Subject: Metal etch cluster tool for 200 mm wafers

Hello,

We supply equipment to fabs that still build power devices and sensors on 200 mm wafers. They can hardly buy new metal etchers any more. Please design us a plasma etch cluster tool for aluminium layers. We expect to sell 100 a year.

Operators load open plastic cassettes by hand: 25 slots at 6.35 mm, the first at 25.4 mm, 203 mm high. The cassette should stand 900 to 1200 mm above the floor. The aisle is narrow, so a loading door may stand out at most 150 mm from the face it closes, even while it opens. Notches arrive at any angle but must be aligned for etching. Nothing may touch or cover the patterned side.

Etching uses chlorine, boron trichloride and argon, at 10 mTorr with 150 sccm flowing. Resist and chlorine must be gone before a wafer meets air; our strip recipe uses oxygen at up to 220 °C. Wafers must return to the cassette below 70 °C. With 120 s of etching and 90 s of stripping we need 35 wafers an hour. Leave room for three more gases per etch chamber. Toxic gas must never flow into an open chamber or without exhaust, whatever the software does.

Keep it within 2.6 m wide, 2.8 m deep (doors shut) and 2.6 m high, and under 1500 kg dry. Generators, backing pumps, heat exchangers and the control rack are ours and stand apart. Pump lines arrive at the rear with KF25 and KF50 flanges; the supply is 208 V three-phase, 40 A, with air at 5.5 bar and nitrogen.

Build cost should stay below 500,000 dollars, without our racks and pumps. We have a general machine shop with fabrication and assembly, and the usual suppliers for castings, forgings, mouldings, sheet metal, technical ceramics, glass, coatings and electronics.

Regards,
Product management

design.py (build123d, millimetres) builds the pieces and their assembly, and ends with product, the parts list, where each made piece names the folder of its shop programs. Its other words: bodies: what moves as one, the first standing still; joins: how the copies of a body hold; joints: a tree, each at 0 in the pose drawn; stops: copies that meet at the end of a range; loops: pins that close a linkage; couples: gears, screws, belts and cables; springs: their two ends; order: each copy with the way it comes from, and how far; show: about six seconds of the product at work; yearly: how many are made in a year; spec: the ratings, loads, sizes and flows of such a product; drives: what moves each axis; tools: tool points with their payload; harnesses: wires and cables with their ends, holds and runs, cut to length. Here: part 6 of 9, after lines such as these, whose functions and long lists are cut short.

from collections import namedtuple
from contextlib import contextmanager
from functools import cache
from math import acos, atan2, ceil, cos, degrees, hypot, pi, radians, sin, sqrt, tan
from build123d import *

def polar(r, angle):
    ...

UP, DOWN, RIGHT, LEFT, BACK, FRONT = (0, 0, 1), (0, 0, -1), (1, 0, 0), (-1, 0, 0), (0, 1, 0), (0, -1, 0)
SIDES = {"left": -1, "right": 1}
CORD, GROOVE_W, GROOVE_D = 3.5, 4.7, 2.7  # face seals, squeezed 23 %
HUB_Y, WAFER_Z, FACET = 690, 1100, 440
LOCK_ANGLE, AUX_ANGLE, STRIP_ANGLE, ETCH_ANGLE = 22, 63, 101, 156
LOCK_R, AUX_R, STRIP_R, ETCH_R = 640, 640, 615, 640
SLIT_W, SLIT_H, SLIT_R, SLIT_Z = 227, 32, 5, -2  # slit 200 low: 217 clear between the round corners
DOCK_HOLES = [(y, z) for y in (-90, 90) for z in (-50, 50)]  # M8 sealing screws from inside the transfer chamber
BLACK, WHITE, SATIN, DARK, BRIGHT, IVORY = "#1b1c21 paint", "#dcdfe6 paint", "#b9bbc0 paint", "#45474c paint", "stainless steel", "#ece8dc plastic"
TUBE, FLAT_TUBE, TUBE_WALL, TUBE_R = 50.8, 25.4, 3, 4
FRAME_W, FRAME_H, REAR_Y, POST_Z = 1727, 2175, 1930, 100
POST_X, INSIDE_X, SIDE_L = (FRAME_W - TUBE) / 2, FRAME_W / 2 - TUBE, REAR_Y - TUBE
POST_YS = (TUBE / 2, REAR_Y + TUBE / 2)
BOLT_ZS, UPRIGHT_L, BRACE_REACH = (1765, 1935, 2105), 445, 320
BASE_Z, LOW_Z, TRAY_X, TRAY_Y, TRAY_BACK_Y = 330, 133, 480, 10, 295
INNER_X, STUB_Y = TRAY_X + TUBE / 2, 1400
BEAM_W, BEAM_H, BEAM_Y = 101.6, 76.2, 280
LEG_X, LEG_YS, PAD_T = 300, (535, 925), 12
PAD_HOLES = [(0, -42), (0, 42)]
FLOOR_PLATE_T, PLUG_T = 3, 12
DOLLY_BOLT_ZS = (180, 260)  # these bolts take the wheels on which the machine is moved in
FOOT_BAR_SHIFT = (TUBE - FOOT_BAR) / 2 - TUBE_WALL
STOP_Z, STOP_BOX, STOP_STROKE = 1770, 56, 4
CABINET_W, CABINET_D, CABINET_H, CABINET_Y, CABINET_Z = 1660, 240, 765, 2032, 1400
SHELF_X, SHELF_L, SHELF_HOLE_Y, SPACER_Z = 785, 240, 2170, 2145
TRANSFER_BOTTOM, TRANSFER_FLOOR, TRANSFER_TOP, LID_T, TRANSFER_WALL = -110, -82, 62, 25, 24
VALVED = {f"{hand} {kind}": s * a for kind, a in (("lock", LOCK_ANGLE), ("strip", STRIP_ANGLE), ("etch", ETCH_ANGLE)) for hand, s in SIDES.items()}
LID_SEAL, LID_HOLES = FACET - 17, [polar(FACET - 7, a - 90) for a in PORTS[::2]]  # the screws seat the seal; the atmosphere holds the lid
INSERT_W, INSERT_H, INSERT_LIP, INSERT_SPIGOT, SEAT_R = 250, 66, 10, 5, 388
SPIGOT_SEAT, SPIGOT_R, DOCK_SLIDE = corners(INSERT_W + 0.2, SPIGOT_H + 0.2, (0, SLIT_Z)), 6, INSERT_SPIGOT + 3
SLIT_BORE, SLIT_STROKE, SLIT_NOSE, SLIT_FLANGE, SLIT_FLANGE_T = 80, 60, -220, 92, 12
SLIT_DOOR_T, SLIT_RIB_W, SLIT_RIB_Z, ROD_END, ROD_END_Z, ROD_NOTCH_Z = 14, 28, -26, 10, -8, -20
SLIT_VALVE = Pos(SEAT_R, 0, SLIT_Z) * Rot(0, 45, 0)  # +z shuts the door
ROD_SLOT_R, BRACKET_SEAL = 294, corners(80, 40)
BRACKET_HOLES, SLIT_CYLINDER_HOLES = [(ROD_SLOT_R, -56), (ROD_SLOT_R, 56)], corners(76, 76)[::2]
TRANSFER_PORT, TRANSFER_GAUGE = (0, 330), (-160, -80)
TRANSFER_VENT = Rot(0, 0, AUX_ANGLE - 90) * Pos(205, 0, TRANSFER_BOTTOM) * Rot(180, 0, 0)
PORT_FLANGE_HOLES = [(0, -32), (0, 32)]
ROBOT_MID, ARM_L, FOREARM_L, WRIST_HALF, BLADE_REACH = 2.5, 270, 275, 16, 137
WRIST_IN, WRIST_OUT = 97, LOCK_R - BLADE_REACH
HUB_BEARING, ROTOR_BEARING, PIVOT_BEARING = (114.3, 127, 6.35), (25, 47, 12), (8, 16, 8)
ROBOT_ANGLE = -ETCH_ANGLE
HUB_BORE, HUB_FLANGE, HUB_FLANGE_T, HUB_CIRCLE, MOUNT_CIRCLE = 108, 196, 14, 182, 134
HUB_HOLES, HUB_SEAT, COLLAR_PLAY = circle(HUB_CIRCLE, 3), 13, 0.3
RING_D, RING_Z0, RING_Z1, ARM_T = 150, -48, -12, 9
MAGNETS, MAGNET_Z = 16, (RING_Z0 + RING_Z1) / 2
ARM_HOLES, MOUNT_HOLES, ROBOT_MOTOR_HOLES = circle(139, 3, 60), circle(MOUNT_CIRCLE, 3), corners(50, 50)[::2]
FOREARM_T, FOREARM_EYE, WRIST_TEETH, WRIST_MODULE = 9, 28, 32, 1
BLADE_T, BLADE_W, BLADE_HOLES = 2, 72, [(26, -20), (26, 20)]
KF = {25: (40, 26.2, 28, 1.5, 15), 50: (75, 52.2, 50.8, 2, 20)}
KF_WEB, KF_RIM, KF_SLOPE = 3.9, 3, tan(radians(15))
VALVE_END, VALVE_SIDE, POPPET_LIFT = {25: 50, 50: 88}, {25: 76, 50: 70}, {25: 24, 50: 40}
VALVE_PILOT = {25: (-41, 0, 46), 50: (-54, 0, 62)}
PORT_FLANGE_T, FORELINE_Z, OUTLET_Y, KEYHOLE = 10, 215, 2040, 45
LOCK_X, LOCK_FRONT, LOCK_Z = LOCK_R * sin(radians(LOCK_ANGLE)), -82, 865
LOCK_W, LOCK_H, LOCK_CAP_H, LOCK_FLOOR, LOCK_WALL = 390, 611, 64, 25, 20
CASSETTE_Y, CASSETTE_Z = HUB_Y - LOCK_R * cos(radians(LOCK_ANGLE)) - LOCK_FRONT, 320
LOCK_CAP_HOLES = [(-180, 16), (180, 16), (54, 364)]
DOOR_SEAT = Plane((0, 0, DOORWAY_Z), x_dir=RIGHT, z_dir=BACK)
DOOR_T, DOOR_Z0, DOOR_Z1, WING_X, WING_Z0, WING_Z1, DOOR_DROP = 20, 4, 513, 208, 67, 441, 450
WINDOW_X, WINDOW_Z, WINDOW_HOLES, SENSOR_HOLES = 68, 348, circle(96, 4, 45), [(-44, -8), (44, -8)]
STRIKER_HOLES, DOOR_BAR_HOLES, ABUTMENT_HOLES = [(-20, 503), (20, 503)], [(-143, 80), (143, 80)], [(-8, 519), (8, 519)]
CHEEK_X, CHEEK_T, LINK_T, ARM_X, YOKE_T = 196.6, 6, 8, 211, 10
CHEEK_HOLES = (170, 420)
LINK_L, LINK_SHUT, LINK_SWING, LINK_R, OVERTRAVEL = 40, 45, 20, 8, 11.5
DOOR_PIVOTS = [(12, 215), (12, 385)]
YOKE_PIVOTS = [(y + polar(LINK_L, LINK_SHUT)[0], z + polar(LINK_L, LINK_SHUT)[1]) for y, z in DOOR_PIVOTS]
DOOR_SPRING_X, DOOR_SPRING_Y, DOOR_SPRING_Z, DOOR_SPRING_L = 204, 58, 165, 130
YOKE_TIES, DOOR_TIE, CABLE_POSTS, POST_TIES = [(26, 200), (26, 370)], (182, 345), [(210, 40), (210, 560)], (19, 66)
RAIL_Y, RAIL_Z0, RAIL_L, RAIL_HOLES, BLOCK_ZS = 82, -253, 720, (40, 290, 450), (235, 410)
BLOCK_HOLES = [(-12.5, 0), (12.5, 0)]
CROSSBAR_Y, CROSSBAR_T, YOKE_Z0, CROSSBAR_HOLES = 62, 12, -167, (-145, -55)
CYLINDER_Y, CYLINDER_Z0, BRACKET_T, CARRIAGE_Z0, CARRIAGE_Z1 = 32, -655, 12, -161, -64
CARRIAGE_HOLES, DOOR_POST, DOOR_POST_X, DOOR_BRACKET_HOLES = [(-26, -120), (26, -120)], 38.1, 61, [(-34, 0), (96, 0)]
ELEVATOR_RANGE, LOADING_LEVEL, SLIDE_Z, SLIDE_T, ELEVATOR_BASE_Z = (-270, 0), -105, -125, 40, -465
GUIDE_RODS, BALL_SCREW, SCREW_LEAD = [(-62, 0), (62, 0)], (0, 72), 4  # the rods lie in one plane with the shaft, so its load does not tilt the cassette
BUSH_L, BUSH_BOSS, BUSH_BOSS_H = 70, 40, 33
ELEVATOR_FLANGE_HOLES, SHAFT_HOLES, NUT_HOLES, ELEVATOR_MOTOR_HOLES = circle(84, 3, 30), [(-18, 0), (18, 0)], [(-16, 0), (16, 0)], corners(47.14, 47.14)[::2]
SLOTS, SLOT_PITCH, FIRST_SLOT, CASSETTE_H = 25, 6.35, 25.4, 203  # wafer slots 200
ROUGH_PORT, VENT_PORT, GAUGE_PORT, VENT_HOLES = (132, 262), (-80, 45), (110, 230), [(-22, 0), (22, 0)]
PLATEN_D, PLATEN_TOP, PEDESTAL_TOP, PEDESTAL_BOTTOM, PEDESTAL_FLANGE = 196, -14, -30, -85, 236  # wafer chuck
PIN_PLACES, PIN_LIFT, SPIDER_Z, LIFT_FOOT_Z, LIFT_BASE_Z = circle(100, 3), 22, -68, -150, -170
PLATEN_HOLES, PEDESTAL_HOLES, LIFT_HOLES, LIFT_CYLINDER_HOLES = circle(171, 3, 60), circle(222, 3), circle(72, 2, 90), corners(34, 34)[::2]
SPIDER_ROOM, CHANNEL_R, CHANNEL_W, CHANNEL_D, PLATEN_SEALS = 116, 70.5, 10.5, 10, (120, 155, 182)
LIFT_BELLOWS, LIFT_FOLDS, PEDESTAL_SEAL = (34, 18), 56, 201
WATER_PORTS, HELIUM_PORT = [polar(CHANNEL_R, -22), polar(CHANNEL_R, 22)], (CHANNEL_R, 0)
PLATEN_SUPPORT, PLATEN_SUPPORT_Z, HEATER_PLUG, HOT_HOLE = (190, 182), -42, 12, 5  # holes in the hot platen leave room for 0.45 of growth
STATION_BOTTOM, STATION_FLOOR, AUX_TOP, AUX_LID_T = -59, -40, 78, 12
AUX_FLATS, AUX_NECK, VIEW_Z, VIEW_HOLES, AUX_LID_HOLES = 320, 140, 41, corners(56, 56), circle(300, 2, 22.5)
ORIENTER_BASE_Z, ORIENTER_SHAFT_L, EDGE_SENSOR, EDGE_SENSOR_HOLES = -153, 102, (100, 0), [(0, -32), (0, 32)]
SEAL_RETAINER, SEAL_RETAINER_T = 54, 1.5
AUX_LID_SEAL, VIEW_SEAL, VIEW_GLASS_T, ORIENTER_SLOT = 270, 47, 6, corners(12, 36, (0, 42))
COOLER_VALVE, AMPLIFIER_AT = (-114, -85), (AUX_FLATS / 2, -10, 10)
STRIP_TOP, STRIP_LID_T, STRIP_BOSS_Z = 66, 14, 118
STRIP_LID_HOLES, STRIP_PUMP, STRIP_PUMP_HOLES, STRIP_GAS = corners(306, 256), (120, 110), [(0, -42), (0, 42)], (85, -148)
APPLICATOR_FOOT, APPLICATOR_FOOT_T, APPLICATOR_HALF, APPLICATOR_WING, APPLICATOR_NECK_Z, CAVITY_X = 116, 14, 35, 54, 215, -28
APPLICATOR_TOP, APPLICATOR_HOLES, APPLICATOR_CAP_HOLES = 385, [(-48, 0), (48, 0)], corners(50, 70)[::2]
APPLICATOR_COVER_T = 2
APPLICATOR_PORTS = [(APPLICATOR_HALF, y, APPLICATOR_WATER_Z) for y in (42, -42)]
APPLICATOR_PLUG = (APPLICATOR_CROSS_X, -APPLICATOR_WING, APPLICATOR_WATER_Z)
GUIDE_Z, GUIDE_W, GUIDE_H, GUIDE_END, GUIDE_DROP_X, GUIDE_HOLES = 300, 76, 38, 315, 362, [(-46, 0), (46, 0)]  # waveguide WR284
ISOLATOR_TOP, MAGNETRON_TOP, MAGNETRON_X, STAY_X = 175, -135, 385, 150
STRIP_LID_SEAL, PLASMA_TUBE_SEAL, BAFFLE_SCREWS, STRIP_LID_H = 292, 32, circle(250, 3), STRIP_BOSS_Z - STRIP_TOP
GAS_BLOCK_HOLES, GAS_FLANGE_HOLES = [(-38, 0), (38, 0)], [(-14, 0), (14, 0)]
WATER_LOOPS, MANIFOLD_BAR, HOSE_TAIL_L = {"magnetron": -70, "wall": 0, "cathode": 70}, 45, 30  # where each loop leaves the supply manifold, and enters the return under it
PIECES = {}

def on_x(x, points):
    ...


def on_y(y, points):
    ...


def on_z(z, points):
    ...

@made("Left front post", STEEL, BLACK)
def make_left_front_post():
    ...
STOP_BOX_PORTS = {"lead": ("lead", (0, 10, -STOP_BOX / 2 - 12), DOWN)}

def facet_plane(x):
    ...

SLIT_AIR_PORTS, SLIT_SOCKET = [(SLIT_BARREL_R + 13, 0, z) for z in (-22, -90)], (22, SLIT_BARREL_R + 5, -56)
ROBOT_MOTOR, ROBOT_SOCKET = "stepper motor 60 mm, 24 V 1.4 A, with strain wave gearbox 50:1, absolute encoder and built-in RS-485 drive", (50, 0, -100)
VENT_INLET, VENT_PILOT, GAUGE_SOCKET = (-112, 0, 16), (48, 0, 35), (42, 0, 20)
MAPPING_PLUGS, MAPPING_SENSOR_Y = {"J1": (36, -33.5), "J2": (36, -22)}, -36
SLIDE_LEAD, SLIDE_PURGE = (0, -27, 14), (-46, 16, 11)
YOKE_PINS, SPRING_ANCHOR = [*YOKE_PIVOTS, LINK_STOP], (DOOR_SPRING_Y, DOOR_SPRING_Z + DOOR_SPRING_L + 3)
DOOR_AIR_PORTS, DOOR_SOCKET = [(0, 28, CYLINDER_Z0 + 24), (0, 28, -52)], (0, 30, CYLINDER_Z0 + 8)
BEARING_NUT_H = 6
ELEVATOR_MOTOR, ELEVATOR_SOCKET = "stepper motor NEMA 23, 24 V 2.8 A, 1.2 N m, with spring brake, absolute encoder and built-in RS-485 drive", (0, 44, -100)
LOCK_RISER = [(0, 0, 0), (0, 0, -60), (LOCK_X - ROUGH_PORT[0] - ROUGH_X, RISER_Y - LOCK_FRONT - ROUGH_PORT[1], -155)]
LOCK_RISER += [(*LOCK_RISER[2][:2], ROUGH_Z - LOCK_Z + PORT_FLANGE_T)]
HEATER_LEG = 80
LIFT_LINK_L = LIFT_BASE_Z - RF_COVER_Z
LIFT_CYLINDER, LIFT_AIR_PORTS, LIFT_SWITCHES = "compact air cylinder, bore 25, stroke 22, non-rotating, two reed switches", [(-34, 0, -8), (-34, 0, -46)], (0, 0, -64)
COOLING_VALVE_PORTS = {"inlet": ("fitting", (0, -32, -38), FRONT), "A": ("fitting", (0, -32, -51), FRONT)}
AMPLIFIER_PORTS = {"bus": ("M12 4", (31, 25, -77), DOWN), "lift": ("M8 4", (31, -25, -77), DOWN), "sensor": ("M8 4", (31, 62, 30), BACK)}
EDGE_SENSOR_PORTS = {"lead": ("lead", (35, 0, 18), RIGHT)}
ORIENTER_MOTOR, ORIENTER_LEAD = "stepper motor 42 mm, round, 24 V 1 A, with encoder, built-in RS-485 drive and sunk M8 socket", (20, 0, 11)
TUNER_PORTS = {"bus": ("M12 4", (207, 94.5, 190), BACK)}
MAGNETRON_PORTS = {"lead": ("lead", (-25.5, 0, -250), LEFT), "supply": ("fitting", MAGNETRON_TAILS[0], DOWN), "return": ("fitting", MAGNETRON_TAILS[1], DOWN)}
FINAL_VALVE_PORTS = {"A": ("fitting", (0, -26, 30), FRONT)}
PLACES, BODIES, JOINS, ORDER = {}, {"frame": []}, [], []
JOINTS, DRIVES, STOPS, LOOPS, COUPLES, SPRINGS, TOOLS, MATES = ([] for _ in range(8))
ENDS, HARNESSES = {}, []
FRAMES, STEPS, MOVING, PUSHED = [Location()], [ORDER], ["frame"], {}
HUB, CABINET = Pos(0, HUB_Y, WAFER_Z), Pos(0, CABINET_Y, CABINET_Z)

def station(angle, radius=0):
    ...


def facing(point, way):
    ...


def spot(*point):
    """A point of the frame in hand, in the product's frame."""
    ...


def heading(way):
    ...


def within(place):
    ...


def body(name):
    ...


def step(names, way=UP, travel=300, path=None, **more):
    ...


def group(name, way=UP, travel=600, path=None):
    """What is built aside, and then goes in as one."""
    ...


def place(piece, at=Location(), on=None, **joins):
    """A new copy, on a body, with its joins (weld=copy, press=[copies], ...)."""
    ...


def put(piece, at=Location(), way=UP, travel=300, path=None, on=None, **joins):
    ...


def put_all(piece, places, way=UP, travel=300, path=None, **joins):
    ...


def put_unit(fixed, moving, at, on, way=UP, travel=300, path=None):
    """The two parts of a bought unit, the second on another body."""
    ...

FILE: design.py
def screws(d, length, points, way, travel=None, path=None):
    """Socket screws with their heads on points; way is the side that they come from."""
    PIECES[f"Screw M{d}x{length}"] = {"bought": f"ISO4762 M{d}x{length}", "finish": BRIGHT}
    return put_all(f"Screw M{d}x{length}", [facing(p, way) for p in points], way, travel or length + 2, path)


def o_ring(inside, point, way, cord=CORD, sunk=GROOVE_D - CORD / 2, travel=20, **joins):
    """An O-ring in the groove of the face at point, which looks along way."""
    PIECES[f"O-ring {inside}x{cord}"] = {"bought": f"ORING {inside}x{cord}", "material": "rubber FKM"}
    return put(f"O-ring {inside}x{cord}", facing(point, way) * Pos(0, 0, -sunk), way, travel, **joins)


def seal(piece, face, travel=20, **joins):
    return put(piece, face.location * Pos(0, 0, CORD / 2 - GROOVE_D), tuple(face.z_dir), travel, **joins)


def joint(name, kind, on, moves, at, axis, span=None, **more):
    JOINTS.append({"name": name, "type": kind, "on": on, "moves": moves, "at": spot(*at), "axis": heading(axis), **({"range": list(span)} if span else {}), **more})


def drive(name, by, rated, peak, speed, brake=False, **more):
    DRIVES.append({"joint": name, "by": by, "rated": rated, "peak": peak, "speed": speed, "brake": brake, **more})


def spring(copy, first, start, second, end):
    BODIES[MOVING[-1]].remove(copy)
    SPRINGS.append({"copy": copy, "from": [first, spot(*start)], "to": [second, spot(*end)]})


def terminal(name, copy, by, at, out, **more):
    """Notes where a lead or tube meets a unit, and where its free length starts."""
    stands = {"M8": 30, "M12": 40, "M23": 64, "ferrule": 5, "ring": 11, "pluggable": 10, "Mini-Fit": 11, "Micro-Fit": 8}.get(by.split()[0], 0) + 6 * ("power" in by)
    ENDS[name] = {**({"on": copy} if copy else {}), "by": by, "at": spot(*at), "out": heading(out), **more}, Vector(spot(*at)) + Vector(heading(out)) * stands, Vector(heading(out))


def board_plug(name, board, ref, at, **more):
    ENDS[name] = {"board": board, "ref": ref, "keyed": f"label {ref}", **more}, Vector(spot(*at)), Vector(heading(UP))


def put_wired(name, table, piece, at=(0, 0, 0), way=UP, travel=300):
    """Puts a unit, and notes its ports."""
    copy = put(piece, at, way, travel)
    with within(at if isinstance(at, Location) else Pos(*at)):
        for port, (kind, mouth, out) in table.items():
            terminal(f"{name} {port}", copy, kind, mouth, out, **({"keyed": "label"} if kind[0] == "M" else {}))
    return copy


def air_ports(name, copy, ports, out, suffix=""):
    for side, port in zip("AB", ports):
        terminal(f"{name} {side}{suffix}", copy, "fitting", port, out)


def cylinder_ends(name, copy, ports, switches, out):
    air_ports(name, copy, ports, out)
    terminal(name, copy, "M8 4", switches, out)


def along_x(x, y, z):
    return Plane((x, y, z), x_dir=BACK, z_dir=RIGHT).location


def along_y(x, y, z):
    return Plane((x, y, z), x_dir=LEFT, z_dir=BACK).location


def brace(corner, way, **joins):
    """A brace in the corner under a top rail that runs along way."""
    out, up = Vector(way), Vector(UP)
    return put("Brace", Plane(Vector(corner) - up * BRACE_REACH, x_dir=up - out, z_dir=up + out).location * Pos(TUBE / 2, 0, 0), tuple((out - up).normalized()), 100, **joins)


def fit_frame():
    """The welded base with its posts, on levelling feet. Gives the members that other parts are welded to."""
    top, low, stub_z, rail_z = BASE_Z - TUBE / 2, LOW_Z + FLAT_TUBE / 2, LOW_Z + FLAT_TUBE, FRAME_H - TUBE / 2
    m = {"beam": put("Front beam", along_x(-TRAY_X, BEAM_Y, stub_z - BEAM_H / 2))}
    for s in (-1, 1):
        m["low inner", s] = put("Flat inner rail", along_y(s * INNER_X, TUBE + TRAY_Y, low), weld=m["beam"])
    m["low rear"] = put("Flat cross rail", along_x(-INSIDE_X, POST_YS[1], low), weld=[m["low inner", s] for s in (-1, 1)])
    put("Drip pan", (0, 0, LOW_Z), weld=[m["low inner", s] for s in (-1, 1)])
    put("Side pan", (0, 0, LOW_Z), weld=m["low inner", -1])
    rear_stubs = put_all("Base stub", [(s * INNER_X, POST_YS[1], stub_z) for s in (-1, 1)], weld=m["low rear"])
    for hand, s in SIDES.items():
        x0 = min(s * TRAY_X, s * INSIDE_X)
        tray = put("Flat tray rail", along_x(x0, TRAY_Y + TUBE / 2, low), weld=m["low inner", s])
        posts = m["posts", s] = [put(f"{hand.title()} front post", (s * POST_X, POST_YS[0], POST_Z), (s, 0, 0), weld=tray),
                                 put("Rear post", Pos(s * POST_X, POST_YS[1], POST_Z + PLUG_T) * Rot(0, 0, 180), (s, 0, 0), weld=m["low rear"])]
        put("Foot bar", Pos(s * (POST_X - FOOT_BAR_SHIFT), POST_YS[0], POST_Z) * Rot(0, 0, 90 + 90 * s), DOWN, 200, weld=posts[0])
        put("Foot plate", (s * POST_X, POST_YS[1], POST_Z), DOWN, 60, weld=posts[1])
        m["low side", s] = put("Flat side rail", along_y(s * POST_X, TUBE, low), (s, 0, 0), weld=posts)
        outer = put_all("Base stub", [(s * POST_X, y, stub_z) for y in (TRAY_BACK_Y, STUB_Y)], weld=m["low side", s])
        inner = put_all("Base stub", [(s * INNER_X, y, stub_z) for y in (TRAY_BACK_Y, LEG_YS[1])], weld=m["low inner", s])
        corner = put("Base stub", (s * INNER_X, TRAY_Y + TUBE / 2, stub_z), weld=tray)
        if s > 0:
            put("Tray plate", (TRAY_X + TUBE + 55, TRAY_Y + TUBE_R, stub_z), weld=[tray, corner])
        m["side", s] = put("Side rail", along_y(s * POST_X, TUBE, top), (s, 0, 0), weld=posts + outer)
        front = put("Tray rail", along_x(x0, TRAY_Y + TUBE / 2, top), FRONT, weld=[corner, posts[0]])
        m["inner", s] = put("Inner rail", along_y(s * INNER_X, TUBE + TRAY_Y, top), weld=[front, *inner])
        tie = put("Tie rail", along_x(x0 + TUBE * (s > 0), TRAY_BACK_Y, top), weld=[m["inner", s], m["side", s]])
        put("Tray back plate", (s * (TRAY_X + TUBE + 120), TRAY_BACK_Y - 20, LOW_Z), DOWN, 130, weld=[tie, inner[0]])
    inners = [m["inner", s] for s in (-1, 1)]
    front_posts, rear_posts = zip(m["posts", -1], m["posts", 1])
    m["rear"] = put("Rear rail", along_x(-INSIDE_X, POST_YS[1], top), BACK, weld=[*rear_posts, *rear_stubs, *inners])
    for y in LEG_YS:
        m[y] = put("Cross beam", along_x(-TRAY_X, y, top), weld=inners)
    for x, y in [(s * LEG_X, y) for s in (-1, 1) for y in LEG_YS]:
        put("Leg pad", (x, y, WAFER_Z + TRANSFER_BOTTOM), weld=put("Chamber leg", (x, y, BASE_Z), weld=m[y]))
    front = put("Cross rail", along_x(-INSIDE_X, POST_YS[0], rail_z), weld=front_posts)
    for s, post in zip((-1, 1), front_posts):
        brace((s * INSIDE_X, POST_YS[0], FRAME_H - TUBE), (-s, 0, 0), weld=[front, post])
    rear = put("Cross rail", along_x(-INSIDE_X, POST_YS[1], rail_z), weld=rear_posts)
    shelf = put("Flat cross rail", along_x(-INSIDE_X, POST_YS[1], CABINET_Z - FLAT_TUBE / 2), BACK, weld=rear_posts)
    put_all("Cabinet arm", [(s * SHELF_X, REAR_Y + TUBE, CABINET_Z) for s in (-1, 1)], BACK, weld=shelf)
    put_all("Cabinet spacer", [along_y(s * SHELF_X, REAR_Y + TUBE, SPACER_Z) for s in (-1, 1)], BACK, weld=rear)
    put("Foot plate", (0, BEAM_Y, stub_z - BEAM_H - PLUG_T), DOWN, 60, weld=m["beam"])
    feet = [(s * POST_X, y) for s in (-1, 1) for y in POST_YS] + [(0, BEAM_Y)]
    for at, foot in zip(feet, put_all("Levelling foot", on_z(FLOOR_PLATE_T, feet), DOWN, 100)):
        put("Floor plate", (*at, 0), DOWN, 20, rests=foot)
    for s in (-1, 1):
        put_all("Dolly bolt", [facing((s * INSIDE_X, POST_YS[0], z), (-s, 0, 0)) for z in DOLLY_BOLT_ZS], (-s, 0, 0), 30)
    return m


def fit_side_frames():
    for hand, s in SIDES.items():
        ends = ((TUBE, BACK, 0), (REAR_Y, FRONT, 180))
        with group(f"{hand} side frame", UP):
            rail = put("Top side rail", along_y(s * POST_X, TUBE + FLAT_TUBE, FRAME_H - TUBE / 2))
            for y, way, turn in ends:
                upright = put("Side upright", Pos(s * POST_X, y, FRAME_H) * Rot(0, 0, turn), (s, 0, 0), weld=rail)
                brace((s * POST_X, y + way[1] * FLAT_TUBE, FRAME_H - TUBE), way, weld=[rail, upright])
        for y, way, _ in ends:
            out = (0, -way[1], 0)
            put_all("Frame bolt", [facing((s * POST_X, y + out[1] * TUBE_WALL, z), out) for z in BOLT_ZS], out, 76)


def fit_stop_button():
    with within(Pos(STOP_BOX / 2 - INSIDE_X, POST_YS[1], STOP_Z)):
        unit = put_unit("Stop box", "Stop button", Location(), "stop button", RIGHT, 20)
        terminal("rear stop", unit[0], *STOP_BOX_PORTS["lead"])
        joint("emergency stop", "slide", "frame", "stop button", (0, -12, 0), BACK, (0, STOP_STROKE), holds_by=unit)
    STOPS.extend({"joint": "emergency stop", "at": end, "between": unit} for end in (0, STOP_STROKE))


def fit_slit_valve(name):
    door = f"{name} slit door"
    with group(f"{name} slit drive", path=[(-70, 0, -70), (0, 0, -40), (70, 0, 0), (0, 0, -200)]):
        put("Slit valve bracket", (ROD_SLOT_R, 0, TRANSFER_BOTTOM))
        seal("Bracket seal", Plane((ROD_SLOT_R, 0, TRANSFER_BOTTOM)))
        with within(SLIT_VALVE):
            o_ring(16, (0, 0, SLIT_NOSE), DOWN, 2.5, 1.65)
            cylinder = put_unit("Slit cylinder", "Slit cylinder rod", (0, 0, SLIT_NOSE), door, DOWN)
            screws(8, 25, on_z(SLIT_NOSE - SLIT_FLANGE_T, SLIT_CYLINDER_HOLES), DOWN, 120)
            with within(Pos(0, 0, SLIT_NOSE)):
                cylinder_ends(f"{name} slit", cylinder[0], SLIT_AIR_PORTS, SLIT_SOCKET, RIGHT)
    screws(8, 25, on_z(TRANSFER_BOTTOM - 12, BRACKET_HOLES), DOWN)
    with body(door), group(door, path=[(13, 0, 13), (-14, 0, 14), (0, 0, 200)]), within(SLIT_VALVE):
        leaf = put("Slit door")
        seal("Slit door seal", Plane.XY, snap=leaf)
    with body(door), within(SLIT_VALVE):
        put("Set screw", facing((-SLIT_RIB_W / 2, 0, ROD_NOTCH_Z), LEFT), LEFT, 40)
    seal("Insert seal", facet_plane(FACET - INSERT_LIP))
    with group(f"{name} slit insert", RIGHT, 100):
        insert = put("Slit insert", (FACET, 0, 0))
        seal("Slit seal", facet_plane(FACET + INSERT_SPIGOT))
    with within(SLIT_VALVE):
        joint(f"{name} slit", "slide", "frame", door, (0, 0, SLIT_NOSE), DOWN, (0, SLIT_STROKE))
    STOPS.extend([{"joint": f"{name} slit", "at": 0, "between": [leaf, insert]}, {"joint": f"{name} slit", "at": SLIT_STROKE, "between": cylinder}])
    drive(f"{name} slit", cylinder, 2320, 2760, 100, True)
    if name == "left etch":
        MATES.append([insert, "slit 200 low", spot(FACET + INSERT_SPIGOT, 0, SLIT_Z), heading(RIGHT)])


def arm_angle(wrist):
    """Degrees between an arm and the blade's line, with the wrist that far from the hub."""
    span = hypot(wrist, WRIST_HALF)
    return degrees(atan2(WRIST_HALF, wrist) + acos((ARM_L**2 + span**2 - FOREARM_L**2) / (2 * ARM_L * span)))


REACH = round(2 * (arm_angle(WRIST_IN) - arm_angle(WRIST_OUT)), 1)
HALVES = {"lower": Location(), "upper": Pos(0, 0, 2 * ROBOT_MID) * Rot(180, 0, 0)}
ROBOT = station(ROBOT_ANGLE)


def fit_robot():
    """The hub wall, and the two rings that turn round it in the vacuum."""
    angle = arm_angle(WRIST_IN)
    o_ring(158, (0, 0, TRANSFER_FLOOR), UP)
    wall = put("Hub wall")
    screws(6, 25, on_z(TRANSFER_FLOOR + HUB_FLANGE_T, HUB_HOLES), UP)
    for half, flip in HALVES.items():
        with group(f"{half} ring", UP, 200), within(flip * Rot(0, 0, angle)), body(f"{half} arm"):
            ring = put("Outer magnet ring")
            for turn, way in ((0, BACK), (180, FRONT)):
                put("Arc magnet", Pos(0, 0, MAGNET_Z) * Rot(0, 0, turn), way, 90, glue=ring)
            put("Magnet sleeve", (0, 0, RING_Z0 + 4))
            for z, way in ((RING_Z0, DOWN), (RING_Z1 - HUB_BEARING[2], UP)):
                outer, inner = put_unit("Hub bearing outer", "Hub bearing inner", (0, 0, z), "frame", way)
                JOINS.extend([[outer, ring, "press"], [inner, wall, "press"]])
            put("Robot arm", (0, 0, RING_Z1))
            screws(4, 12, on_z(RING_Z1 + ARM_T - 4.5, ARM_HOLES), UP)
        put(*(("Hub spacer", (0, 0, RING_Z1)) if half == "lower" else ("Hub collar", (0, 0, 2 * ROBOT_MID - RING_Z0))))


def fit_linkage():
    elbow, pivot = polar(ARM_L, arm_angle(WRIST_IN)), (WRIST_IN, WRIST_HALF)
    forearms, low = {}, ROBOT_MID - FOREARM_T / 2
    slant = degrees(atan2(elbow[1] - pivot[1], elbow[0] - pivot[0]))
    with group("linkage", path=[(40, 0, 0), (0, 0, 200)]):
        wrist = put("Wrist", (WRIST_IN, 0, 0), on="wrist")
        for (half, flip), s in zip(HALVES.items(), (1, -1)):
            with group(f"{half} forearm", UP, 50), within(flip), body(f"{half} forearm"):
                forearms[half] = put("Forearm" if s > 0 else "Second forearm", Pos(*pivot, ROBOT_MID) * Rot(0, 0, slant))
                for at, carrier in ((elbow, f"{half} arm"), (pivot, "wrist")):
                    outer, _ = put_unit("Pivot bearing outer", "Pivot bearing inner", (*at, low), carrier, DOWN, 20)
                    JOINS.append([outer, forearms[half], "press"])
            put("Pivot screw", (WRIST_IN, s * WRIST_HALF, low + (s < 0)), on="wrist")
    for half, flip in HALVES.items():
        with within(flip):
            put("Pivot screw", (*elbow, low), UP, 20, on=f"{half} arm")
    with body("wrist"):
        blade = put("Blade", (WRIST_IN + BLADE_REACH, 0, 0))
        screws(4, 8, [(WRIST_IN + x, y, 0.5) for x, y in BLADE_HOLES], UP)
        put("Wafer", (WRIST_IN + BLADE_REACH, 0, 0), rests=blade)
    joint("swing", "hinge", "frame", "lower arm", (0, 0, MAGNET_Z), UP, (-90, 330))
    joint("reach", "hinge", "lower arm", "upper arm", (0, 0, 2 * ROBOT_MID - MAGNET_Z), UP, (0, REACH), after={"left etch slit": SLIT_STROKE})
    joint("elbow", "hinge", "lower arm", "lower forearm", (*elbow, ROBOT_MID), UP)
    joint("wrist", "hinge", "lower forearm", "wrist", (*pivot, ROBOT_MID), UP)
    joint("wrist gear", "hinge", "wrist", "upper forearm", (WRIST_IN, -WRIST_HALF, ROBOT_MID), UP)
    COUPLES.append({"follows": "wrist gear", "drive": "wrist", "ratio": 1, "between": [forearms["upper"], forearms["lower"]]})
    LOOPS.append({"between": ["upper forearm", "upper arm"], "at": spot(elbow[0], -elbow[1], ROBOT_MID), "axis": list(UP)})
    TOOLS.append({"on": blade, "at": spot(WRIST_IN + BLADE_REACH, 0, 0), "payload_kg": 0.06})


def fit_robot_drive(half):
    """A motor with its ring magnet, in air inside the hub wall."""
    arm = f"{half} arm"
    with within(HALVES[half]):
        with group(f"{half} robot drive", DOWN, 150):
            mount = put("Robot motor mount", (0, 0, TRANSFER_FLOOR))
            outer, inner = put_unit("Rotor bearing outer", "Rotor bearing inner", (0, 0, TRANSFER_FLOOR + 10), arm)
            JOINS.append([outer, mount, "press"])
            with within(Pos(0, 0, TRANSFER_FLOOR - 10)):
                motor = [place("Robot motor")]
                terminal(f"{half} robot", motor[0], "M12 4", ROBOT_SOCKET, RIGHT)
            with within(Rot(0, 0, arm_angle(WRIST_IN))), body(arm):
                motor.append(place("Robot motor shaft", (0, 0, TRANSFER_FLOOR - 10)))
                step(motor, DOWN)
                with group(f"{half} rotor", UP, 100):
                    put("Ring magnet", (0, 0, MAGNET_Z), glue=put("Magnet rotor", press=inner))
                put("Set screw", facing((15, 0, -51), RIGHT), RIGHT, 80)
            screws(5, 16, on_z(TRANSFER_FLOOR - 18, ROBOT_MOTOR_HOLES), DOWN)
        screws(5, 18, on_z(TRANSFER_FLOOR - 10, MOUNT_HOLES), DOWN)
    drive("swing" if half == "lower" else "reach", motor, 5.5, 8, 120, **({"with": "swing"} if half == "upper" else {}))


def fit_vent_valve(name, piece="Vent valve"):
    valve = put(piece)
    screws(5, 16, [(x, y, 6) for y, x in VENT_HOLES], UP)
    terminal(f"{name} vent A", valve, "fitting", VENT_PILOT, UP)
    terminal(f"{name} vent", valve, "fitting", VENT_INLET, LEFT)


def fit_gauge(name, at):
    with within(at):
        terminal(f"{name} gauge", put("Pirani gauge"), "M8 3", GAUGE_SOCKET, RIGHT)


def fit_transfer_chamber():
    with group("transfer chamber", path=[(0, 0, 200), (0, -1500, 0)]):
        put("Transfer body", HUB)
        with within(ROBOT):
            fit_robot()
            fit_linkage()
            fit_robot_drive("lower")
        riser = fit_transfer_riser()
        fit_gauge("transfer", HUB * Pos(*TRANSFER_GAUGE, TRANSFER_BOTTOM) * Rot(0, 180, -90))
        with within(HUB * TRANSFER_VENT):
            fit_vent_valve("transfer", "Vent and relief valve")
        for name, angle in VALVED.items():
            with within(station(angle)):
                fit_slit_valve(name)
    screws(10, 30, [(s * LEG_X + u, y + v, WAFER_Z + TRANSFER_BOTTOM - PAD_T) for s in (-1, 1) for y in LEG_YS for u, v in PAD_HOLES], DOWN,
           path=[(0, 0, -200), (50, 0, 0), (0, -1000, 0)])
    return riser


def dock(angle):
    with within(station(angle)):
        put_all("Sealing screw", [facing(p, LEFT) for p in on_x(FACET - TRANSFER_WALL, DOCK_HOLES)], LEFT, 120)


def close_transfer_chamber():
    with within(HUB * Pos(0, 0, TRANSFER_TOP)):
        seal("Transfer lid seal", Plane.XY)
        o_ring(114, (0, 0, CORD / 2), UP, sunk=0, travel=40, press="Hub wall-1")
        put("Transfer lid", travel=1200)
        screws(6, 35, on_z(LID_T, LID_HOLES), UP)
    with within(ROBOT):
        fit_robot_drive("upper")


def clamp(size, face, way, sides, turn=0):
    """The clamp round two flanges; face is the first one's, and looks along way."""
    with within(facing(face, way) * Pos(0, 0, KF_WEB / 2) * Rot(0, 0, turn)):
        for jaw, side in (("hook", FRONT), ("nut", BACK)):
            put(f"KF{size} {jaw} jaw", way=side, travel=KF[size][0] / 2 + 2, clamp=sides)


def centring_ring(size, face, way):
    put(f"KF{size} ring", facing(face, way), way, 10)


def weld_flange(size, face, way, tube):
    return put(f"KF{size} flange", facing(face, way), way, 20, weld=tube)


def fit_angle_valve(name, size, at, way, travel=30):
    kind = {25: "Roughing", 50: "Isolation"}[size]
    pair = put_unit(f"{kind} valve", f"{kind} poppet", at, f"{name} poppet", way, travel)
    with within(at):
        joint(name, "slide", "frame", f"{name} poppet", (0, 0, 0), UP, (0, POPPET_LIFT[size]))
        terminal(f"{name} A", pair[0], "fitting", VALVE_PILOT[size], LEFT)
    STOPS.extend({"joint": name, "at": end, "between": pair} for end in (0, POPPET_LIFT[size]))
    drive(name, pair, 400, 600, 100)
    return pair[0]


def front_of(x, y, z):
    """A place on a face that looks to the front, with its own x to the right and y up."""
    return Plane((x, y, z), x_dir=RIGHT, z_dir=FRONT).location


def fit_door_leaf(hand, s):
    door = put("Lock door")
    seal("Door seal", DOOR_SEAT, snap=door)
    for k in (-1, 1):
        with within(front_of(k * WINDOW_X, -DOOR_T, WINDOW_Z)):
            o_ring(72, (0, 0, -8), UP)
            put("Door window", (0, 0, -8))
            put("Window ring")
            screws(4, 10, on_z(2, WINDOW_HOLES), UP, 16)
            if k == s:
                with within(Pos(0, 0, 6)):
                    sensor = put("Slide sensor")
                    terminal(f"{hand} slide sensor", sensor, "lead", SLIDE_LEAD, FRONT)
                    terminal(f"{hand} window purge", sensor, "fitting", SLIDE_PURGE, LEFT)
                screws(3, 8, on_z(10, SENSOR_HOLES), UP)
            else:
                board = put("Mapping board", (0, 0, 6))
                put("Mapping sensor", (0, MAPPING_SENSOR_Y, 7.6), solder=board)
                for name, (ref, at) in zip(("door", "slide input"), MAPPING_PLUGS.items()):
                    board_plug(f"{hand} {name}", board, ref, (*at, 16))
                screws(3, 6, on_z(7.6, SENSOR_HOLES), UP)
        cheek = put("Door cheek", (k * (CHEEK_X + CHEEK_T / 2), 0, 0), BACK)
        screws(4, 20, [(k * (CHEEK_X + CHEEK_T / 2), 10 - DOOR_T, z) for z in CHEEK_HOLES], FRONT, 32)
        put_all("Door pin", [facing(p, (k, 0, 0)) for p in on_x(k * CHEEK_X, DOOR_PIVOTS)], (k, 0, 0), 20, press=cheek)
    put("Door striker", way=FRONT)
    put("Door bar", way=FRONT)
    screws(4, 12, on_y(-DOOR_T - 4, STRIKER_HOLES) + on_y(-DOOR_T - 3, DOOR_BAR_HOLES), FRONT, 20)
    return door


def fit_door(hand, s, lock):
    """The yoke rises until the door meets its abutment; the last 11 mm swing the door onto its seal against two springs."""
    yoke, leaf = f"{hand} yoke", f"{hand} door"
    put("Door abutment", way=FRONT)
    screws(4, 20, on_y(-11, ABUTMENT_HOLES), FRONT, 30)
    with group(leaf, FRONT), body(leaf):
        door = fit_door_leaf(hand, s)
    for k in (-1, 1):
        out, x = (k, 0, 0), k * (ARM_X - 0.2 - LINK_T / 2)
        with within(Pos(k * LOCK_W / 2, RAIL_Y, 0) * Rot(0, 0, 90 - 90 * k)):
            step([place("Door rail"), *(place("Door rail block", (0, 0, z), yoke) for z in BLOCK_ZS)], RIGHT, 100)
            screws(4, 12, [(4, 0, z) for z in RAIL_HOLES], RIGHT, 20)
        links = []
        for n, (on_door, on_yoke) in enumerate(zip(DOOR_PIVOTS, YOKE_PIVOTS), 2 + k):
            link = f"{hand} link {n}"
            links.append(put("Door link", Pos(x, *on_door) * Rot(LINK_SHUT, 0, 0), out, 50, on=link))
            if n == 1:
                joint(f"{hand} door swing", "hinge", yoke, link, (x, *on_yoke), LEFT, (0, LINK_SWING), after={f"{hand} door drop": OVERTRAVEL})
                joint(f"{hand} door pivot", "hinge", link, leaf, (x, *on_door), RIGHT)
            else:
                joint(link, "hinge", yoke, link, (x, *on_yoke), LEFT)
                LOOPS.append({"between": [link, leaf], "at": spot(x, *on_door), "axis": list(RIGHT)})
        low, high = ((k * DOOR_SPRING_X, DOOR_SPRING_Y, DOOR_SPRING_Z + z) for z in (0, DOOR_SPRING_L))
        spring(put("Door spring", low, out, 50), leaf, low, yoke, high)
        with body(yoke):
            with group(f"{hand} yoke arm {(3 + k) // 2}", out, 100):
                arm = put("Yoke arm", (k * (ARM_X + YOKE_T / 2), 0, 0))
                pins = put_all("Yoke pin", [facing(p, out) for p in on_x(k * (ARM_X + YOKE_T - 18), YOKE_PINS)], out, 20, press=arm)
                put("Spring anchor pin", facing((k * (ARM_X + YOKE_T - 20), *SPRING_ANCHOR), out), out, 22, press=arm)
            screws(4, 16, [(k * (ARM_X + YOKE_T), RAIL_Y + y, at + z) for at in BLOCK_ZS for y, z in BLOCK_HOLES], out)
        if k < 0:
            STOPS.append({"joint": f"{hand} door swing", "at": LINK_SWING, "between": [links[0], pins[2]]})
    with body(yoke):
        put("Yoke crossbar", (0, CROSSBAR_Y, 0), FRONT)
        for k in (-1, 1):
            screws(6, 25, [(k * (ARM_X + YOKE_T), CROSSBAR_Y + CROSSBAR_T / 2, z) for z in CROSSBAR_HOLES], (k, 0, 0))
    with within(Pos(0, CYLINDER_Y, 0)):
        outward = Rot(0, 0, 90 - 90 * s)
        with group(f"{hand} door drive", FRONT):
            post = put("Door post", (s * DOOR_POST_X, 0, CYLINDER_Z0))
            put("Door post head", outward, weld=post)
            put("Door post foot", Pos(0, 0, CYLINDER_Z0) * outward, DOWN, weld=post)
            cylinder = put_unit("Door cylinder", "Door carriage", Location(), yoke, (-s, 0, 0))
            cylinder_ends(f"{hand} door cylinder", cylinder[0], DOOR_AIR_PORTS, DOOR_SOCKET, BACK)
            screws(8, 16, [(0, 0, -8.5)], UP, 26)
            screws(8, 16, [(0, 0, CYLINDER_Z0 - 6)], DOWN)
        screws(8, 25, [(s * x, y, -BRACKET_T) for x, y in DOOR_BRACKET_HOLES], DOWN)
    with body(yoke):
        screws(6, 25, on_y(CROSSBAR_Y + CROSSBAR_T, CARRIAGE_HOLES), BACK)
    joint(f"{hand} door drop", "slide", "frame", yoke, (0, RAIL_Y, BLOCK_ZS[0]), DOWN, (0, DOOR_DROP))
    STOPS.extend({"joint": f"{hand} door drop", "at": end, "between": cylinder} for end in (0, DOOR_DROP))
    STOPS.append({"joint": f"{hand} door swing", "at": 0, "between": [door, lock]})
    drive(f"{hand} door drop", cylinder, 330, 390, 150, True)


def fit_elevator(hand, s):
    lift, spindle = f"{hand} cassette lift", f"{hand} elevator screw"
    with within(Pos(0, CASSETTE_Y, 0)):
        with group(f"{hand} elevator shaft", DOWN):
            flange = put("Elevator flange")
            bellows = put("Elevator bellows", (0, 0, SLIDE_Z + 14), DOWN, weld=flange)
            put("Elevator shaft", (0, 0, SLIDE_Z), DOWN, 500, on=lift)
            o_ring(44, (0, 0, 0), UP, travel=140)
        spring(bellows, "frame", (0, 0, -12), lift, (0, 0, SLIDE_Z + 14))
        screws(6, 20, on_z(-10, ELEVATOR_FLANGE_HOLES), DOWN)
        rods = put_all("Guide rod", on_z(0, GUIDE_RODS), DOWN, 30)
        collars = [put("Stop collar", (*GUIDE_RODS[0], SLIDE_Z + BUSH_BOSS_H + ELEVATOR_RANGE[1]), DOWN, 400, clamp=rods[0])]
        with body(lift):
            with group(f"{hand} elevator slide", DOWN):
                slide = put("Elevator slide", (0, 0, SLIDE_Z))
                put_all("Ball bush", on_z(SLIDE_Z - SLIDE_T + 1.5, GUIDE_RODS), press=slide)
                pair = [place("Ball screw", (*BALL_SCREW, ELEVATOR_BASE_Z), spindle), place("Ball nut", (*BALL_SCREW, SLIDE_Z - SLIDE_T))]
                step(pair, DOWN)
                screws(4, 16, [(BALL_SCREW[0] + x, BALL_SCREW[1] + y, SLIDE_Z - SLIDE_T - 8) for x, y in NUT_HOLES], DOWN)
            screws(6, 20, on_z(SLIDE_Z - 13, SHAFT_HOLES), DOWN, 60)
        collars.insert(0, put("Stop collar", (*GUIDE_RODS[0], SLIDE_Z - SLIDE_T + ELEVATOR_RANGE[0] - 12), DOWN, clamp=rods[0]))
        with within(Pos(0, 0, ELEVATOR_BASE_Z)):
            with group(f"{hand} elevator base", DOWN):
                base = put("Elevator base")
                outer, inner = put_unit("Screw bearing outer", "Screw bearing inner", (*BALL_SCREW, -16), spindle, DOWN)
                JOINS.extend([[outer, base, "press"], [inner, pair[0], "press"]])
            screws(8, 30, on_z(-16, GUIDE_RODS), DOWN)
            with within(Pos(*BALL_SCREW, -16)):
                put("Bearing lock nut", (0, 0, -BEARING_NUT_H), DOWN, on=spindle)
                put("Elevator motor spacer", way=DOWN)
                coupling = put("Shaft coupling", (0, 0, -40), DOWN, on=spindle, clamp=pair[0])
                motor = put_unit("Elevator motor", "Elevator motor shaft", (0, 0, -50), spindle, DOWN)
                JOINS.append([coupling, motor[1], "clamp"])
                terminal(f"{hand} elevator", motor[0], "M12 4", Vector(ELEVATOR_SOCKET) + Vector(0, 0, -50), BACK)
                screws(4, 65, on_z(-55, ELEVATOR_MOTOR_HOLES), DOWN)
        with body(lift):
            with within(Pos(0, 0, CASSETTE_Z) * Rot(0, 0, s * LOCK_ANGLE - 90)):
                table = put(f"{hand.title()} cassette table", travel=600)
            screws(5, 16, [(x, 0, CASSETTE_Z - 6) for x in (-6.5, 6.5)], UP, 30)
            with within(Pos(0, 0, CASSETTE_Z) * Rot(0, 0, s * LOCK_ANGLE - 90)):
                cassette = put("Cassette" if s < 0 else "Loaded cassette", travel=600, rests=table)
        if s < 0:
            MATES.append([cassette, "wafer slots 200", spot(0, 0, CASSETTE_Z + FIRST_SLOT), list(UP)])
        joint(f"{hand} elevator", "slide", "frame", lift, (*GUIDE_RODS[0], SLIDE_Z - SLIDE_T / 2), UP, ELEVATOR_RANGE)
        joint(spindle, "hinge", "frame", spindle, (*BALL_SCREW, ELEVATOR_BASE_Z - 12), DOWN)
        TOOLS.append({"on": table, "at": spot(0, 0, CASSETTE_Z), "payload_kg": 2})
    COUPLES.append({"follows": spindle, "drive": f"{hand} elevator", "ratio": 360 / SCREW_LEAD, "between": pair, "unit": True})
    STOPS.extend({"joint": f"{hand} elevator", "at": end, "between": [slide, collar]} for end, collar in zip(ELEVATOR_RANGE, collars))
    drive(f"{hand} elevator", motor, 1100, 1700, 30, True)


def fit_lock(hand, s):
    outward = tuple((*polar(1, s * LOCK_ANGLE - 90), 0))
    with within(Pos(s * LOCK_X, LOCK_FRONT, LOCK_Z)), group(f"{hand} load lock", path=[tuple(DOCK_SLIDE * v for v in outward), (0, -700, 0)]):
        lock = put(f"{hand.title()} lock body")
        fit_door(hand, s, lock)
        fit_elevator(hand, s)
        with within(Pos(-s * ROUGH_PORT[0], ROUGH_PORT[1], 0)):
            with group(f"{hand} lock riser", DOWN):
                riser = put(f"{hand.title()} lock riser", (0, 0, -PORT_FLANGE_T), DOWN, weld=put("Port flange"))
                x, y, z = LOCK_RISER[-1]
                flange = weld_flange(25, (-s * x, y - KF[25][4], z - PORT_FLANGE_T), FRONT, riser)
                o_ring(30, (0, 0, 0), UP)
            screws(6, 20, on_z(-PORT_FLANGE_T, PORT_FLANGE_HOLES), DOWN)
        put("Lock cap seal", Pos(0, 0, LOCK_H + CORD / 2 - GROOVE_D) * Rot(0, 90 + 90 * s, 0))
        put(f"{hand.title()} lock cap", (0, 0, LOCK_H))
        with within(Pos(0, 0, LOCK_H + LOCK_CAP_H)):
            screws(6, 50, [(-s * x, y, -26) for x, y in LOCK_CAP_HOLES], UP, 80)
            with within(Pos(-s * VENT_PORT[0], VENT_PORT[1], 0) * Rot(0, 0, 90 + 90 * s)):
                fit_vent_valve(f"{hand} lock")
            fit_gauge(f"{hand} lock", Pos(-s * GAUGE_PORT[0], GAUGE_PORT[1], 0) * Rot(0, 0, 90 - 90 * s))
        put_all("Cable post", [Pos(*p) * Rot(0, 90 * s, 0) for p in on_x(s * LOCK_W / 2, CABLE_POSTS)], (s, 0, 0), 20)
    dock(s * LOCK_ANGLE)
    return flange


def hose_tails(name, ports, way=DOWN):
    for k, (tail, port) in enumerate(zip(put_all("Hose tail", [facing(p, way) for p in ports], way, 14), ports), 1):
        terminal(f"{name} {k}", tail, "fitting", Vector(port) + Vector(way) * HOSE_TAIL_L, way)


def fit_lift(name, housing, base):
    """Three pins on a stem that enters through a bellows; one rises in the blade's fork."""
    pins, under = f"{name} pins", PEDESTAL_BOTTOM - 8
    o_ring(30, (0, 0, PEDESTAL_BOTTOM), DOWN, sunk=CORD / 2 - GROOVE_D)
    with group(f"{name} feedthrough", DOWN, 60):
        bellows = put("Lift bellows", (0, 0, LIFT_FOOT_Z + 6), DOWN, 30, weld=put("Lift flange", (0, 0, PEDESTAL_BOTTOM)))
        put("Lift stem", (0, 0, LIFT_FOOT_Z), DOWN, 100, on=pins)
    spring(bellows, "frame", (0, 0, under), pins, (0, 0, LIFT_FOOT_Z + 6))
    if housing == "Cathode lift housing":
        put("Cathode lift link", (0, 0, LIFT_FOOT_Z - LIFT_LINK_L), DOWN, 20, on=pins)
    put(housing, (0, 0, base), DOWN, 100)
    screws(5, 25, on_z(under - 8, LIFT_HOLES), DOWN)
    with body(pins):
        spider = put("Lift spider", (0, 0, SPIDER_Z), UP, 60)
        screws(4, 12, [(0, 0, SPIDER_Z + 6)], UP)
        put_all("Lift pin", on_z(SPIDER_Z, PIN_PLACES), UP, 60, glue=spider)


def fit_lift_cylinder(name, moves, base, screw=60):
    with within(Pos(0, 0, base)):
        cylinder = put_unit("Lift cylinder", "Lift cylinder rod", Location(), moves, DOWN, 50)
        air_ports(f"{name} lift", cylinder[0], LIFT_AIR_PORTS, LEFT)
        terminal(f"{name} lift", cylinder[0], "M8 4", LIFT_SWITCHES, DOWN)
        screws(4, screw, on_z(-52, LIFT_CYLINDER_HOLES), DOWN)
        joint(f"{name} lift", "slide", "frame", moves, (0, 0, 0), UP, (0, PIN_LIFT))
    STOPS.extend({"joint": f"{name} lift", "at": end, "between": cylinder} for end in (0, PIN_LIFT))
    drive(f"{name} lift", cylinder, 200, 270, 30)


def fit_cooled_platen(name, platen):
    hose_tails(f"{name} water", on_z(PEDESTAL_BOTTOM, WATER_PORTS))
    for inside in PLATEN_SEALS:
        o_ring(inside, (0, 0, PEDESTAL_TOP), UP)
    top = put(platen, travel=40)
    screws(5, 50, on_z(PEDESTAL_BOTTOM + 13, PLATEN_HOLES), DOWN, 65)
    return top


def fit_hot_platen(name):
    """It stands in the vacuum on a quartz ring; its screws end in blind holes."""
    put("Platen support", (0, 0, PLATEN_SUPPORT_Z), travel=40)
    with group(f"{name} hot platen", UP, 120):
        heater = put("Platen heater", way=DOWN, travel=30, press=put("Hot platen"))
    screws(4, 30, on_z(PLATEN_TOP - 5, PLATEN_HOLES), UP, 40)
    for k, leg in enumerate(on_z(PEDESTAL_TOP - HEATER_LEG, WATER_PORTS), 1):
        terminal(f"{name} heater {k}", heater, "lead", leg, DOWN, pitch=2.4)

def fit_station_pedestal(name, heated):
    with group(f"{name} pedestal", DOWN, 100):
        put("Heater base" if heated else "Pedestal")
        fit_lift(name, "Lift housing", LIFT_BASE_Z)
        fit_lift_cylinder(name, f"{name} pins", LIFT_BASE_Z)
        if heated:
            fit_hot_platen(name)
        else:
            fit_cooled_platen(name, "Platen")
        o_ring(PEDESTAL_SEAL, (0, 0, STATION_BOTTOM), UP, sunk=CORD / 2 - GROOVE_D, travel=60)
    heads = on_z(PEDESTAL_BOTTOM, PEDESTAL_HOLES)
    first = screws(6, 35, heads, DOWN)[0]
    if heated:
        terminal(f"{name} earth", first, "ring M6", heads[0], FRONT, row=DOWN)


def fit_orienter_spindle():
    """A cylinder lifts the motor, whose chuck takes the wafer off the blade and turns it."""
    o_ring(12, (0, 0, STATION_BOTTOM), DOWN, 2.5, 1.65, press="Orienter body-1")
    put("Seal retainer", (0, 0, STATION_BOTTOM - SEAL_RETAINER_T), DOWN, 20)
    motor = [place("Orienter motor", (0, 0, ORIENTER_BASE_Z + 20), "orienter slide"), place("Orienter spindle", (0, 0, ORIENTER_BASE_Z + 20), "orienter chuck")]
    step(motor, DOWN, 100)
    put("Orienter housing", (0, 0, ORIENTER_BASE_Z), DOWN, 100)
    screws(5, 16, on_z(STATION_BOTTOM - 8, LIFT_HOLES), DOWN)
    fit_lift_cylinder("orienter", "orienter slide", ORIENTER_BASE_Z)
    terminal("orienter", motor[0], "M8 4", Vector(ORIENTER_LEAD) + Vector(0, 0, ORIENTER_BASE_Z + 20), RIGHT)
    put("Orienter chuck", (0, 0, ORIENTER_BASE_Z + 20 + ORIENTER_SHAFT_L), on="orienter chuck")
    joint("orienter turn", "hinge", "orienter slide", "orienter chuck", (0, 0, ORIENTER_BASE_Z + 50), UP)
    drive("orienter turn", motor, 0.2, 0.3, 180)


def fit_aux_station(kind, s):
    angle = s * AUX_ANGLE
    with within(station(angle)):
        seal("Slit seal", facet_plane(FACET))
    with within(station(angle, AUX_R)), group(kind.lower(), path=[(5, 0, 0), (0, 0, 1400)]):
        square = Rot(0, 0, 90 - angle)
        put(f"{kind} body", square)
        if kind == "Cooler":
            fit_station_pedestal("cooler", False)
            put_wired("cooling gas", COOLING_VALVE_PORTS, "Cooling gas valve", square * Pos(*COOLER_VALVE, STATION_BOTTOM), DOWN)
        else:
            with within(square):
                fit_orienter_spindle()
                put_wired("amplifier", AMPLIFIER_PORTS, "Edge amplifier", AMPLIFIER_AT, RIGHT)
        with within(square):
            with within(front_of(0, -AUX_FLATS / 2, VIEW_Z)):
                o_ring(VIEW_SEAL, (0, 0, -VIEW_GLASS_T), UP)
                put("View glass", (0, 0, -VIEW_GLASS_T))
                put("View frame")
                screws(4, 12, on_z(5, VIEW_HOLES), UP)
            o_ring(AUX_LID_SEAL, (0, 0, AUX_TOP), UP)
            put(f"{kind} lid", (0, 0, AUX_TOP))
            screws(6, 20, [(-s * x, y, AUX_TOP + AUX_LID_T) for x, y in AUX_LID_HOLES], UP)
            if kind == "Orienter":
                with within(Pos(*EDGE_SENSOR, AUX_TOP + AUX_LID_T)):
                    put_wired("edge sensor", EDGE_SENSOR_PORTS, "Edge sensor")
                    screws(4, 12, on_z(5, EDGE_SENSOR_HOLES), UP)
    dock(angle)


def fit_microwave_source(name):
    lid_top = STRIP_TOP + STRIP_LID_T
    o_ring(PLASMA_TUBE_SEAL, (0, 0, STRIP_BOSS_Z), UP)
    with group(f"{name} applicator", UP, 100):
        put("Large sealing plug", facing(APPLICATOR_PLUG, BACK), FRONT, 20, press=put("Applicator"))
    screws(6, 25, on_z(STRIP_BOSS_Z + APPLICATOR_FOOT_T, APPLICATOR_HOLES), UP)
    hose_tails(f"{name} applicator", APPLICATOR_PORTS, RIGHT)
    put("Plasma tube", (0, 0, STRIP_BOSS_Z))
    o_ring(PLASMA_TUBE_SEAL, (0, 0, APPLICATOR_TOP), UP, sunk=CORD / 2 - GROOVE_D)
    cap = put("Applicator cap", (0, 0, APPLICATOR_TOP))
    put("Tuner stay", (STAY_X, 0, lid_top))
    put_wired(f"{name} tuner", TUNER_PORTS, "Microwave tuner", (0, 0, GUIDE_Z))
    screws(5, 16, [(40, y, GUIDE_Z + z) for y, z in GUIDE_HOLES], RIGHT)
    put("Applicator cover", (0, 0, APPLICATOR_TOP + 14))
    screws(5, 25, on_z(APPLICATOR_TOP + 14 + APPLICATOR_COVER_T, APPLICATOR_CAP_HOLES), UP)
    valves = put_wired(f"{name} gas", FINAL_VALVE_PORTS, "Final valve block", (*STRIP_GAS, lid_top), UP, 30)
    screws(4, 16, [(STRIP_GAS[0] + x, STRIP_GAS[1] + y, lid_top + 8) for x, y in GAS_BLOCK_HOLES], UP)
    put("Applicator feed", weld=[valves, cap])
    put("Waveguide bend", (GUIDE_END, 0, GUIDE_Z), RIGHT)
    screws(5, 16, [(GUIDE_END + 8, y, GUIDE_Z + z) for y, z in GUIDE_HOLES], RIGHT)
    put("Isolator", (GUIDE_DROP_X, 0, ISOLATOR_TOP), RIGHT)
    screws(5, 16, [(GUIDE_DROP_X, y, ISOLATOR_TOP + 8) for y, _ in GUIDE_HOLES], UP)
    put_wired(f"{name} magnetron", MAGNETRON_PORTS, "Magnetron head", (MAGNETRON_X, 0, MAGNETRON_TOP), RIGHT)
    screws(5, 16, [(MAGNETRON_X, y, MAGNETRON_TOP + 8) for y, _ in GUIDE_HOLES], UP, path=[(0, 0, 18), (-100, 0, 0)])
